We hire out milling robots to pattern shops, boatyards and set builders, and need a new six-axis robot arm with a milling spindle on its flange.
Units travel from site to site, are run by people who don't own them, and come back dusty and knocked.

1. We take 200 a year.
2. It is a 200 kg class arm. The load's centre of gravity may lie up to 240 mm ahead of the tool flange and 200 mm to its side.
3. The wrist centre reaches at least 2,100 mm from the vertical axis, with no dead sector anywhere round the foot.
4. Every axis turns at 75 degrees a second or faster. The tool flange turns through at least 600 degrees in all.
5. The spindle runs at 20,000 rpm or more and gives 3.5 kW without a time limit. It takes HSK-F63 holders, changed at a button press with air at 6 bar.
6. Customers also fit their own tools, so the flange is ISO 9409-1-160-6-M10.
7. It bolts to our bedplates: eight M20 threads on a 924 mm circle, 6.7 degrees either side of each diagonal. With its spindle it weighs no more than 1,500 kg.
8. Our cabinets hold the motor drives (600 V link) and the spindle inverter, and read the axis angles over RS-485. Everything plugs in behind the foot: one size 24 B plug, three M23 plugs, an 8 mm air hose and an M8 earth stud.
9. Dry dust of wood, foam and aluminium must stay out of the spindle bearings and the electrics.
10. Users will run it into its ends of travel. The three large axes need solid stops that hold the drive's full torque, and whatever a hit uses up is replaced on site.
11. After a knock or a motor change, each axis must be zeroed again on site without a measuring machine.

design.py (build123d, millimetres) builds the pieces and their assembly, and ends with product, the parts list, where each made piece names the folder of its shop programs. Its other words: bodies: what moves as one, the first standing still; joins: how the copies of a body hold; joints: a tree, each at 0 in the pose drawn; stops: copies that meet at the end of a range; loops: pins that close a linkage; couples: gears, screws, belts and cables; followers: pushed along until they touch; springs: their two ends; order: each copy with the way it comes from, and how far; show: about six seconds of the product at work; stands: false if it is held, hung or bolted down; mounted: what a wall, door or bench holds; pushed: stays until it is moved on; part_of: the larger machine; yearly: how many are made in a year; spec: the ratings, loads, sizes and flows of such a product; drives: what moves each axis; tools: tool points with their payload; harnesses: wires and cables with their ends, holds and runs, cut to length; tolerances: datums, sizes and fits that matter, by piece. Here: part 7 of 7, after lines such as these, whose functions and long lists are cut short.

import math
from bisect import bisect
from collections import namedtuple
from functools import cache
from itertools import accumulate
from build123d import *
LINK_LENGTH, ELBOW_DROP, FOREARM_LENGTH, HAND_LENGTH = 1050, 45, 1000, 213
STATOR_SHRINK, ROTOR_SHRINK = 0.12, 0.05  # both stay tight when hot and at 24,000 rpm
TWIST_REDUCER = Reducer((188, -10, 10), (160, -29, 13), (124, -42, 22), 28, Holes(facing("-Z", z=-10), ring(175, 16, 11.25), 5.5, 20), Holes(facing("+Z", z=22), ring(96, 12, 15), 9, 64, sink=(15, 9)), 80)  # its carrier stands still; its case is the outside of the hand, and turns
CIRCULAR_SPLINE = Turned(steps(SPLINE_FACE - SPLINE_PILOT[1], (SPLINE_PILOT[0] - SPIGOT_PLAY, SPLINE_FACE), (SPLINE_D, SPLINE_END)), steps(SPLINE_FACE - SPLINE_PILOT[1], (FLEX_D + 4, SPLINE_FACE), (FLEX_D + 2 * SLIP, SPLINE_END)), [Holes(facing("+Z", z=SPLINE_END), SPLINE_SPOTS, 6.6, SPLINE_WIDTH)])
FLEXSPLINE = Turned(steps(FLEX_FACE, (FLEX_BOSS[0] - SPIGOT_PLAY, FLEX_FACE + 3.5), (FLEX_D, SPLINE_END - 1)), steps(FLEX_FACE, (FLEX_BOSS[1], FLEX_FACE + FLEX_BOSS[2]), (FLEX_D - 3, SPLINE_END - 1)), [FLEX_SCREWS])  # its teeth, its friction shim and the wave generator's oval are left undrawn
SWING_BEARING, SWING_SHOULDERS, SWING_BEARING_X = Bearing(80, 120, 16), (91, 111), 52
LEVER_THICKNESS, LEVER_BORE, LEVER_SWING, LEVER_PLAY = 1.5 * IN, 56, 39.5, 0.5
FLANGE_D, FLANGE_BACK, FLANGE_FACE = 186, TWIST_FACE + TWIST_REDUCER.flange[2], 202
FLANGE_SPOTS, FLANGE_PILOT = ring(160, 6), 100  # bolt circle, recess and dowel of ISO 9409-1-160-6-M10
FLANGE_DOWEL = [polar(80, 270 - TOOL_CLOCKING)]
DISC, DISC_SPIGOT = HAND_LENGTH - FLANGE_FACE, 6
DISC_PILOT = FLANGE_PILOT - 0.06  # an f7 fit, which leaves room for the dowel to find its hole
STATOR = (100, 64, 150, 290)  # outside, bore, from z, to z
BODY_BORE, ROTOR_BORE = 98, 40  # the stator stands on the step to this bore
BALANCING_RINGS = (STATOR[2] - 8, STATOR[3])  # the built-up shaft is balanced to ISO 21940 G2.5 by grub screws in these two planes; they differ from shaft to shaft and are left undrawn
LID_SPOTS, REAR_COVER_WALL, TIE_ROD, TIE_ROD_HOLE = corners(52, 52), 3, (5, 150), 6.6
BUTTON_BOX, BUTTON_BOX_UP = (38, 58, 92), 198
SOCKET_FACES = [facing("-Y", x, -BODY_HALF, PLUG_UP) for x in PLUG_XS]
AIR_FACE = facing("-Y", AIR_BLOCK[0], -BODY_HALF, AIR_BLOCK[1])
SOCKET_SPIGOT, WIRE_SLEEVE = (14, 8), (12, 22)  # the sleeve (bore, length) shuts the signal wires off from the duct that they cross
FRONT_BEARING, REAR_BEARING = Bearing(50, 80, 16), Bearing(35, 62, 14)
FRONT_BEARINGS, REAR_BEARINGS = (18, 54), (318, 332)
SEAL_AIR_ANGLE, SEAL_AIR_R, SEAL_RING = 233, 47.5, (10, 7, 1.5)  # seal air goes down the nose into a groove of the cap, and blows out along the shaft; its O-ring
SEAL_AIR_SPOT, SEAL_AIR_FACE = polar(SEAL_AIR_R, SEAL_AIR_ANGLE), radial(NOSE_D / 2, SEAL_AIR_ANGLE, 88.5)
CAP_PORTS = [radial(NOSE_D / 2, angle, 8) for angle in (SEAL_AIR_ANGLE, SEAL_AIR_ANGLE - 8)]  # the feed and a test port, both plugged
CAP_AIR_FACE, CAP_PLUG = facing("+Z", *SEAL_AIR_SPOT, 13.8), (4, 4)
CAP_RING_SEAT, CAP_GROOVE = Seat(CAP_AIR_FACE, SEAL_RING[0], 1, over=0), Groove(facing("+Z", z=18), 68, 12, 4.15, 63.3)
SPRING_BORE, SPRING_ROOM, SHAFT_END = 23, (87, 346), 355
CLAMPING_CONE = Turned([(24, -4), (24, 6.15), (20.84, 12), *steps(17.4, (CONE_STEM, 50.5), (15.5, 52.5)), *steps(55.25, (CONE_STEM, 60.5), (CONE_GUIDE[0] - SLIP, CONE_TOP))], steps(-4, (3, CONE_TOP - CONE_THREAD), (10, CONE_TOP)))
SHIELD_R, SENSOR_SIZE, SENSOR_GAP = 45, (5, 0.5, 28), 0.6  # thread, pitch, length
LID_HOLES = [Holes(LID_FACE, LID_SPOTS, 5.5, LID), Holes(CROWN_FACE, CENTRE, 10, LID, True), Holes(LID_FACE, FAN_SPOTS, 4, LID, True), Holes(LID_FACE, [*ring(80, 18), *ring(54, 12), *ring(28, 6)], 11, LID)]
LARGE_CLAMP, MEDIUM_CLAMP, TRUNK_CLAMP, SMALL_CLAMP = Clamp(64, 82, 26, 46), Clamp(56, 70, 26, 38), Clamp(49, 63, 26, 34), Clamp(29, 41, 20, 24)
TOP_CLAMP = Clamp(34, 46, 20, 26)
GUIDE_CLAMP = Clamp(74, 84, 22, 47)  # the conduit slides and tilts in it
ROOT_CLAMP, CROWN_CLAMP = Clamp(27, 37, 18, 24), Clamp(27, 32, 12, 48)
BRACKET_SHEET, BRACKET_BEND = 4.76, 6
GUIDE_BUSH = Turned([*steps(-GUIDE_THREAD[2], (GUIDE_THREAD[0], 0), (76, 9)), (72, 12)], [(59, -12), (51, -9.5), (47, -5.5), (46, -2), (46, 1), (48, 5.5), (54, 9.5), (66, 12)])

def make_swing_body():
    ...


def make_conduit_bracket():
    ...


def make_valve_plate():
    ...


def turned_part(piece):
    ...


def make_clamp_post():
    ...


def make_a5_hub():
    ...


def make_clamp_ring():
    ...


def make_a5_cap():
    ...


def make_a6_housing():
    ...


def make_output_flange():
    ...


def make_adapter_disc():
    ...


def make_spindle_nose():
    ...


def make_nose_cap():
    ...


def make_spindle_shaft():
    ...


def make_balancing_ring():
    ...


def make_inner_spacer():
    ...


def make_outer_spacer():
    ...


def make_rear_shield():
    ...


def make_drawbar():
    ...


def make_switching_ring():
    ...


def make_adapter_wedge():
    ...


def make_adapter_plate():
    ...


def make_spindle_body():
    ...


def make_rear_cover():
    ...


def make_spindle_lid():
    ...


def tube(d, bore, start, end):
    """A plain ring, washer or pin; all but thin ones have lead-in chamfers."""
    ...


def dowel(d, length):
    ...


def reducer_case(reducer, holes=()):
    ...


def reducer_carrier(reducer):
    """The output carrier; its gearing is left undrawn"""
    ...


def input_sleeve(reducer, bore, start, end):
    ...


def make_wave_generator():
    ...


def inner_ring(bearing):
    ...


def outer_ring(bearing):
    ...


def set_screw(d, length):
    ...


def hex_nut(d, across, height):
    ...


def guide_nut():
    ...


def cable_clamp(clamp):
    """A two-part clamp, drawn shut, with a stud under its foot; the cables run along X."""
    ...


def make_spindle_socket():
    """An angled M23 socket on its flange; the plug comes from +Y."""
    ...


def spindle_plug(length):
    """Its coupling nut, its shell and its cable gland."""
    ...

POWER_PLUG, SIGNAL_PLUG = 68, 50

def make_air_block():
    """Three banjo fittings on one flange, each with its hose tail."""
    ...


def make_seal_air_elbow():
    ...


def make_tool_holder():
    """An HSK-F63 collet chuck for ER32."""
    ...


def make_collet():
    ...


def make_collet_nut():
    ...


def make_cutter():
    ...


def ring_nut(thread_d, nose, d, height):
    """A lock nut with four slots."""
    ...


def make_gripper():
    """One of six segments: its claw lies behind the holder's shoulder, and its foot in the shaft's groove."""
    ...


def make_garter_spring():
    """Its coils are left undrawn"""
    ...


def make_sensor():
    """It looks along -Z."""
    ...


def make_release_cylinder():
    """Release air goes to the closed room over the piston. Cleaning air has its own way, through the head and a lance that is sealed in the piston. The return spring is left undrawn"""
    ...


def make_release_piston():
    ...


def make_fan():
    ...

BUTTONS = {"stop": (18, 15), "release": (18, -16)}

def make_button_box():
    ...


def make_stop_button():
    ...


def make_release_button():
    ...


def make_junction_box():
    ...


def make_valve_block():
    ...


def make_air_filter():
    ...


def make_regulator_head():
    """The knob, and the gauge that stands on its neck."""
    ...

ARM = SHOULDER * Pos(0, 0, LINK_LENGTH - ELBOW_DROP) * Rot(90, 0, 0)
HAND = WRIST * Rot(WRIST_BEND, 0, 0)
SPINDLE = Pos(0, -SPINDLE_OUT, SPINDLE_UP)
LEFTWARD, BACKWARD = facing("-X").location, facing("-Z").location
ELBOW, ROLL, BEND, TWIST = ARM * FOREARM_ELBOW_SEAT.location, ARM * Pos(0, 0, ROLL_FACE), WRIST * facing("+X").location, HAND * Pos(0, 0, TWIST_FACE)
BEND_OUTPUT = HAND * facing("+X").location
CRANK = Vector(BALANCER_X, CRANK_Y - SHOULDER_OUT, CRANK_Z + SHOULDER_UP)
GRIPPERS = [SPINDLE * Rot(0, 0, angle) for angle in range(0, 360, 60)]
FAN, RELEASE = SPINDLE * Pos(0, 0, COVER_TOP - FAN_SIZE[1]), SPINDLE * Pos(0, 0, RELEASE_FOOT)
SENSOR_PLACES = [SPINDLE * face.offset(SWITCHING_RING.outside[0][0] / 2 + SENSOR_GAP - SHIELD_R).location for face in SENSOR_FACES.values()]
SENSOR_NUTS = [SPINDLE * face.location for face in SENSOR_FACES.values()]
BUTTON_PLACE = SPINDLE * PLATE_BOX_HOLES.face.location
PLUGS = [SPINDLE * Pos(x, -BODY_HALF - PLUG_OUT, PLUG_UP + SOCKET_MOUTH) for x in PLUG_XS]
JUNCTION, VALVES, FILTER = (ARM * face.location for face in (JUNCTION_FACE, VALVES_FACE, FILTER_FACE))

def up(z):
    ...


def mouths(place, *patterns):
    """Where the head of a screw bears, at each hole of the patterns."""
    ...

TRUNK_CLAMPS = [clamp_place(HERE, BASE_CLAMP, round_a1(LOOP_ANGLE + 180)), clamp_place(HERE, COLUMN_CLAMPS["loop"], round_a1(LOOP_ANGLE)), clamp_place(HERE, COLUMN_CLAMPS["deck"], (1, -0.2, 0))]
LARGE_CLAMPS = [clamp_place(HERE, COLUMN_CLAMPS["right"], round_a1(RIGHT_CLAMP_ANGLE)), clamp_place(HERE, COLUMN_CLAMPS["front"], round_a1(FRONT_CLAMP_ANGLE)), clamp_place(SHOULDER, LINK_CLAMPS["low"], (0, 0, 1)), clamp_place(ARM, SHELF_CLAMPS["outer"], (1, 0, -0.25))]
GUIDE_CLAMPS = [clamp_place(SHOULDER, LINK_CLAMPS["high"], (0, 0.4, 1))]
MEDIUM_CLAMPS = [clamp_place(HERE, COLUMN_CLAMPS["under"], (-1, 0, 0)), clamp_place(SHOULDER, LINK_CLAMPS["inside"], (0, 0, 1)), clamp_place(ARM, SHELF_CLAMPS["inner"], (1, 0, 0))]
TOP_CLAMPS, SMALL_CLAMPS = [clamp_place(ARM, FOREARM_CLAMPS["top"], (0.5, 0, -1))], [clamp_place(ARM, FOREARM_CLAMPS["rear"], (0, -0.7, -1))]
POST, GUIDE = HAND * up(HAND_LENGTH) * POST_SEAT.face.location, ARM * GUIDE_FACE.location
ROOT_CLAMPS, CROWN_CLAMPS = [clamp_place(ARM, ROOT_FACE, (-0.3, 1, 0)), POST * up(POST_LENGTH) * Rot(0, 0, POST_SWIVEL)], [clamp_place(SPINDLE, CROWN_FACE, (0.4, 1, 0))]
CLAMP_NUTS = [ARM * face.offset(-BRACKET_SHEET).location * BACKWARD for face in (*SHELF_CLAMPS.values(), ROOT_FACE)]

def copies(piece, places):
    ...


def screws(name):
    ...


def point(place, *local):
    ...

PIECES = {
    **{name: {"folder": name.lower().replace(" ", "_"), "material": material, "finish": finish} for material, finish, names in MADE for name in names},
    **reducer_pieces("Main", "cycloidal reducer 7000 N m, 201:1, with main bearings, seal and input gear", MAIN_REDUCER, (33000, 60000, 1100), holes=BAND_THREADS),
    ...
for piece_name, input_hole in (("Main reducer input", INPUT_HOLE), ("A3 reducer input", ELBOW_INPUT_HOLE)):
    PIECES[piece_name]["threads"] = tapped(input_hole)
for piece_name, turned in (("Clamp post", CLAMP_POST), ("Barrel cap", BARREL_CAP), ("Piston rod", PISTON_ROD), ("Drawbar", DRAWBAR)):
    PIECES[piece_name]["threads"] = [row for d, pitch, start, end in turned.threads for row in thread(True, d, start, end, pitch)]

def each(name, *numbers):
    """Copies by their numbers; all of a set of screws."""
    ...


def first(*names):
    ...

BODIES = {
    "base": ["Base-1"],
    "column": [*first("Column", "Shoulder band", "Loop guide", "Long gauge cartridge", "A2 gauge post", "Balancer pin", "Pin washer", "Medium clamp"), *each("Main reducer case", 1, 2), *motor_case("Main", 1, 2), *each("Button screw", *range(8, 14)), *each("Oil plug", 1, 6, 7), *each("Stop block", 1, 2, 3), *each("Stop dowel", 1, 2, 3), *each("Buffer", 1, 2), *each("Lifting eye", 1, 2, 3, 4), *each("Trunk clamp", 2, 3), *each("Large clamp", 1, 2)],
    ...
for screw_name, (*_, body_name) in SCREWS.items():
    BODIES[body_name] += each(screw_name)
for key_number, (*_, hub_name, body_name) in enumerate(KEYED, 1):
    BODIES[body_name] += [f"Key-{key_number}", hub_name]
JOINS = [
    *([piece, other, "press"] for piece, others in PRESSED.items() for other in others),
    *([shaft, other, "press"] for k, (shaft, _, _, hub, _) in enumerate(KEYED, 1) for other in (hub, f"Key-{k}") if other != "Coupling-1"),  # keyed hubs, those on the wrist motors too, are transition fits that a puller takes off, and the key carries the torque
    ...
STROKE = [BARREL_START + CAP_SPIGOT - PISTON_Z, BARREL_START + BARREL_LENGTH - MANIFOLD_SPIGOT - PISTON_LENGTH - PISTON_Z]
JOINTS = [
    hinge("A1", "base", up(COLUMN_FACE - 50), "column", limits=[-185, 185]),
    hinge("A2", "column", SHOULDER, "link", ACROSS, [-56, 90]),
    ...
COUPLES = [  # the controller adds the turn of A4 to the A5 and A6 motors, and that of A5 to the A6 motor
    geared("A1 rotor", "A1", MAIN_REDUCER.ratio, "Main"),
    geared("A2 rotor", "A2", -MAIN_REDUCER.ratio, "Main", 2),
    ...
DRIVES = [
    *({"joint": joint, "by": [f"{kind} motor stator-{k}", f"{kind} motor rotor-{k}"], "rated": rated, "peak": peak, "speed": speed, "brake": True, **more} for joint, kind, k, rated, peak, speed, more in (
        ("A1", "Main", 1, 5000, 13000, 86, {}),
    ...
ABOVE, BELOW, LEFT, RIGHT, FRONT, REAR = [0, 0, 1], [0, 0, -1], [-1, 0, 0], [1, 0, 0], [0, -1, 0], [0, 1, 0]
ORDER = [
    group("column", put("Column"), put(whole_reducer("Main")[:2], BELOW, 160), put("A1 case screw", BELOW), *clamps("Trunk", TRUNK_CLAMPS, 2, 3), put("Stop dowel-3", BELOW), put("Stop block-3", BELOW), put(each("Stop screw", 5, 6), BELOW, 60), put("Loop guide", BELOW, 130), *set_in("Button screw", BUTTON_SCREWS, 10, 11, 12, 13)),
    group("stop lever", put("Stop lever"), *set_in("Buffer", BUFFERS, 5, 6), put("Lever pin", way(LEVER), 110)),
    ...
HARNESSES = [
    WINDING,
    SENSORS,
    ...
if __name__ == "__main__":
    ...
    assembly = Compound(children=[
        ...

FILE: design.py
        BEND * make_clamp_ring(),  # Clamp ring-1
        BEND_OUTPUT * make_a5_hub(),  # A5 hub-1
        BEND * up(SWING_BEARING_X) * inner_ring(SWING_BEARING),  # Swing bearing inner-1
        BEND * up(SWING_BEARING_X) * outer_ring(SWING_BEARING),  # Swing bearing outer-1
        BEND * turned_part(CIRCULAR_SPLINE),  # A5 reducer case-1
        BEND_OUTPUT * turned_part(FLEXSPLINE),  # A5 reducer carrier-1
        BEND * make_wave_generator(),  # A5 reducer input-1
        BEND * make_a5_cap(),  # A5 cap-1
        HAND * make_swing_body(),  # Swing body-1
        HAND * make_a6_housing(),  # A6 housing-1
        TWIST * reducer_case(TWIST_REDUCER),  # A6 reducer case-1
        TWIST * reducer_carrier(TWIST_REDUCER),  # A6 reducer carrier-1
        TWIST * input_sleeve(TWIST_REDUCER, 15, -36, -2),  # A6 reducer input-1
        HAND * make_output_flange(),  # Output flange-1
        HAND * Pos(*FLANGE_DOWEL[0], FLANGE_FACE - 14) * dowel(10, 24),  # Flange dowel-1
        HAND * make_adapter_disc(),  # Adapter disc-1
        HAND * up(HAND_LENGTH) * make_adapter_wedge(),  # Adapter wedge-1
        SPINDLE * make_adapter_plate(),  # Adapter plate-1
        SPINDLE * make_spindle_body(),  # Spindle body-1
        SPINDLE * make_rear_cover(),  # Rear cover-1
        SPINDLE * make_spindle_lid(),  # Spindle lid-1
        SPINDLE * make_spindle_nose(),  # Spindle nose-1
        SPINDLE * make_nose_cap(),  # Nose cap-1
        SPINDLE * make_rear_shield(),  # Rear shield-1
        SPINDLE * make_spindle_shaft(),  # Spindle shaft-1
        SPINDLE * tube(STATOR[0] + STATOR_SHRINK, *STATOR[1:]),  # Spindle stator-1
        SPINDLE * tube(STATOR[1] - 0.8, ROTOR_BORE, *STATOR[2:]),  # Spindle rotor-1
        *copies(make_balancing_ring(), [SPINDLE * up(z) for z in BALANCING_RINGS]),  # Balancing ring
        *copies(inner_ring(FRONT_BEARING), [SPINDLE * up(z) for z in FRONT_BEARINGS]),  # Front bearing inner
        *copies(outer_ring(FRONT_BEARING), [SPINDLE * up(z) for z in FRONT_BEARINGS]),  # Front bearing outer
        *copies(inner_ring(REAR_BEARING), [SPINDLE * up(z) for z in REAR_BEARINGS]),  # Rear bearing inner
        *copies(outer_ring(REAR_BEARING), [SPINDLE * up(z) for z in REAR_BEARINGS]),  # Rear bearing outer
        SPINDLE * up(FRONT_BEARINGS[0] + FRONT_BEARING.width) * make_inner_spacer(),  # Inner spacer-1
        SPINDLE * up(FRONT_BEARINGS[0] + FRONT_BEARING.width) * make_outer_spacer(),  # Outer spacer-1
        SPINDLE * up(FRONT_BEARINGS[1] + FRONT_BEARING.width) * ring_nut(45, 56, 65, 10),  # Front ring nut-1
        SPINDLE * up(REAR_BEARINGS[1] + REAR_BEARING.width) * ring_nut(30, 38, 45, 7),  # Rear ring nut-1
        SPINDLE * up(REAR_BEARINGS[1] + REAR_BEARING.width) * tube(61.6, 52, 0, 2),  # Wave spring-1
        SPINDLE * make_drawbar(),  # Drawbar-1
        SPINDLE * make_switching_ring(),  # Switching ring-1
        SPINDLE * tube(22.5, 11.2, *SPRING_ROOM),  # Disc springs-1
        *copies(make_gripper(), GRIPPERS),  # Gripper
        SPINDLE * make_garter_spring(),  # Garter spring-1
        *copies(make_sensor(), SENSOR_PLACES),  # Sensor

        *copies(hex_nut(SENSOR_SIZE[0], 7, 2.5), SENSOR_NUTS),  # Sensor nut
        SPINDLE * turned_part(CLAMPING_CONE),  # Clamping cone-1
        RELEASE * make_release_cylinder(),  # Release cylinder-1
        RELEASE * make_release_piston(),  # Release piston-1
        FAN * make_fan(),  # Fan-1
        SPINDLE * make_tool_holder(),  # Tool holder-1
        SPINDLE * make_collet(),  # Collet-1
        SPINDLE * make_collet_nut(),  # Collet nut-1
        SPINDLE * make_cutter(),  # Cutter-1
        *copies(make_spindle_socket(), [SPINDLE * face.location for face in SOCKET_FACES]),  # Spindle socket
        PLUGS[0] * spindle_plug(POWER_PLUG),  # Power plug-1
        PLUGS[1] * spindle_plug(SIGNAL_PLUG),  # Signal plug-1
        SPINDLE * AIR_FACE.location * make_air_block(),  # Air block-1
        SPINDLE * SEAL_AIR_FACE.location * make_seal_air_elbow(),  # Seal air elbow-1
        SPINDLE * CAP_AIR_FACE.offset(-CAP_RING_SEAT.depth).location * tube(*SEAL_RING[:2], 0, SEAL_RING[2]),  # Cap seal-1
        *copies(set_screw(*CAP_PLUG), [SPINDLE * face.offset(-0.2).location for face in CAP_PORTS]),  # Cap plug
        SPINDLE * SOCKET_FACES[1].offset(-SOCKET_SPIGOT[1]).location * tube(SOCKET_SPIGOT[0] + 0.1, WIRE_SLEEVE[0], -WIRE_SLEEVE[1], 0),  # Wire sleeve-1
        BUTTON_PLACE * make_button_box(),  # Button box-1
        BUTTON_PLACE * Pos(*BUTTONS["stop"], BUTTON_BOX[0]) * make_stop_button(),  # Stop button-1
        BUTTON_PLACE * Pos(*BUTTONS["release"], BUTTON_BOX[0]) * make_release_button(),  # Release button-1
        ARM * make_conduit_bracket(),  # Conduit bracket-1
        ARM * make_valve_plate(),  # Valve plate-1
        JUNCTION * make_junction_box(),  # Junction box-1
        VALVES * make_valve_block(),  # Valve block-1
        FILTER * make_air_filter(),  # Air filter-1
        FILTER * make_regulator_head(),  # Regulator head-1
        *copies(cable_clamp(TRUNK_CLAMP), TRUNK_CLAMPS),  # Trunk clamp
        *copies(cable_clamp(LARGE_CLAMP), LARGE_CLAMPS),  # Large clamp
        *copies(cable_clamp(MEDIUM_CLAMP), MEDIUM_CLAMPS),  # Medium clamp
        *copies(cable_clamp(TOP_CLAMP), TOP_CLAMPS),  # Top clamp
        *copies(cable_clamp(SMALL_CLAMP), SMALL_CLAMPS),  # Small clamp
        *copies(cable_clamp(GUIDE_CLAMP), GUIDE_CLAMPS),  # Guide clamp
        POST * make_clamp_post(),  # Clamp post-1
        GUIDE * turned_part(GUIDE_BUSH),  # Guide bush-1
        GUIDE * up(-BRACKET_SHEET) * BACKWARD * guide_nut(),  # Guide bush nut-1
        *copies(hex_nut(10, 16, 5), CLAMP_NUTS),  # Clamp nut
        *copies(cable_clamp(ROOT_CLAMP), ROOT_CLAMPS),  # Root clamp
        *copies(cable_clamp(CROWN_CLAMP), CROWN_CLAMPS),  # Crown clamp
        *screws("A1 carrier screw"),  # A1 carrier screw
        *screws("Box foot screw"),  # Box foot screw
        *screws("Box lid screw"),  # Box lid screw
        *screws("Board screw"),  # Board screw
        *screws("A1 case screw"),  # A1 case screw
        *screws("A2 case screw"),  # A2 case screw
        *screws("A1 motor screw"),  # A1 motor screw
        *screws("A2 motor screw"),  # A2 motor screw
        *screws("Stop screw"),  # Stop screw
        *screws("Rear pin screw"),  # Rear pin screw
        *screws("Front pin screw"),  # Front pin screw
        *screws("A2 carrier screw"),  # A2 carrier screw
        *screws("A3 carrier screw"),  # A3 carrier screw
        *screws("Barrel cap screw"),  # Barrel cap screw
        *screws("Manifold screw"),  # Manifold screw
        *screws("A3 case screw"),  # A3 case screw
        *screws("A3 motor screw"),  # A3 motor screw
        *screws("Wrist screw"),  # Wrist screw
        *screws("A4 case screw"),  # A4 case screw
        *screws("Motor plate screw"),  # Motor plate screw
        *screws("Wrist motor screw"),  # Wrist motor screw
        *screws("A6 motor screw"),  # A6 motor screw
        *screws("Bracket screw"),  # Bracket screw
        *screws("Valve plate screw"),  # Valve plate screw
        *screws("Junction box screw"),  # Junction box screw
        *screws("Unit screw"),  # Unit screw
        *screws("A4 carrier screw"),  # A4 carrier screw
        *screws("A5 case screw"),  # A5 case screw
        *screws("Clamp ring screw"),  # Clamp ring screw
        *screws("Trunnion screw"),  # Trunnion screw
        *screws("Cover screw"),  # Cover screw
        *screws("A5 carrier screw"),  # A5 carrier screw
        *screws("Drum screw"),  # Drum screw
        *screws("A6 case screw"),  # A6 case screw
        *screws("A6 carrier screw"),  # A6 carrier screw
        *screws("Flange screw"),  # Flange screw
        *screws("Disc screw"),  # Disc screw
        *screws("Wedge screw"),  # Wedge screw
        *screws("Spindle screw"),  # Spindle screw
        *screws("Nose screw"),  # Nose screw
        *screws("Nose cap screw"),  # Nose cap screw
        *screws("Shield screw"),  # Shield screw
        *screws("Release screw"),  # Release screw
        *screws("Fan screw"),  # Fan screw
        *copies(tube(TIE_ROD[0], 0, -TIE_ROD[1], 0), mouths(SPINDLE * up(6), LID_HOLES[0])),  # Tie rod
        *copies(hex_nut(5, 8, 4.7), mouths(SPINDLE, LID_HOLES[0])),  # Tie rod nut
        *screws("Button box screw"),  # Button box screw
        *screws("Button lid screw"),  # Button lid screw
        *screws("Spindle bolt"),  # Spindle bolt
        *screws("Socket flange screw"),  # Socket flange screw
        *screws("Air block screw"),  # Air block screw
        *screws("Holder screw"),  # Holder screw
        *screws("Retainer screw"),  # Retainer screw
        *screws("Blanking screw"),  # Blanking screw
    ])

product = {
    "name": "Six-axis milling robot with a tool-changing spindle",
    "yearly": 200,
    "pieces": PIECES,
    "bodies": BODIES,
    "joins": JOINS,
    "joints": JOINTS,
    "stops": [*({"joint": "balancer rod", "at": at, "between": ["Piston rod-1", end]} for at, end in zip(STROKE, first("Barrel cap", "Manifold"))), *({"joint": "stop lever", "at": at, "between": [buffer_, "Base-1"]} for at, buffer_ in zip((LEVER_SWING, -LEVER_SWING), each("Buffer", 5, 6)))],
    "followers": [{"joint": "stop lever", "between": ["Stop lever-1", "Stop block-3"], "pushed": True}],
    "loops": [{"between": ["balancer rod", "link"], "at": list(CRANK), "axis": RIGHT}],
    "springs": [{"copy": "Disc springs-1", "from": ["spindle", point(SPINDLE, 0, 0, SPRING_ROOM[0])], "to": ["spindle", point(SPINDLE, 0, 0, SPRING_ROOM[1])]}],
    "couples": COUPLES,
    "drives": DRIVES,
    "tools": [{"on": "Adapter disc-1", "at": point(HAND, 0, 0, HAND_LENGTH), "payload_kg": 210}],  # the arm's whole rated load, though the spindle takes up 30 kg of it
    "harnesses": HARNESSES,
    "order": ORDER,
    "show": [
        {"move": {"A1": -25, "A2": 25, "A3": -5, "A5": -20, "spindle": -720}, "seconds": 1.5},
        {"move": {"A1": 25, "spindle": -2160}, "seconds": 1.5, "steady": True},
        {"move": {"A1": 10, "A2": 40, "A3": -25, "A4": 70, "A5": 15, "A6": -70, "spindle": -3240}, "seconds": 1.2},
        {"move": {"A1": -10, "A2": -35, "A3": 35, "A4": -30, "A5": -60, "A6": 40, "spindle": -4320}, "seconds": 1.8},
        {"move": {"A1": 0, "A2": 0, "A3": 0, "A4": 0, "A5": 0, "A6": 0, "spindle": -5040}, "seconds": 1.6},
    ],
    "stands": False,
    "mounted": ["Base-1"],
    "tolerances": {
        "together": [["Motor plate", "Forearm"], ["Adapter disc", "Adapter wedge"], ["Adapter wedge", "Adapter plate"], ["Adapter plate", "Spindle body"]],  # their dowel holes are reamed through both pieces at assembly
        **{  # the dowel hole is placed closely from the pilot, so that any tool fits any flange
            name: {"features": [{"at": [*FLANGE_DOWEL[0], FLANGE_FACE + rise], "d": 10, "size": "H7", "position": 0.03}, {"at": [0, 0, FLANGE_FACE - DISC_SPIGOT / 2], "d": pilot, "position": 0.03}]}
            for name, rise, pilot in (("Output flange", -5, FLANGE_PILOT), ("Adapter disc", 5, DISC_PILOT))
        },
    },
    "part_of": "milling cell, whose floor anchors take the eight bolts",
    "spec": {"grams": 1270000, "mates": [["Output flange-1", "PCD 160"]]},
}
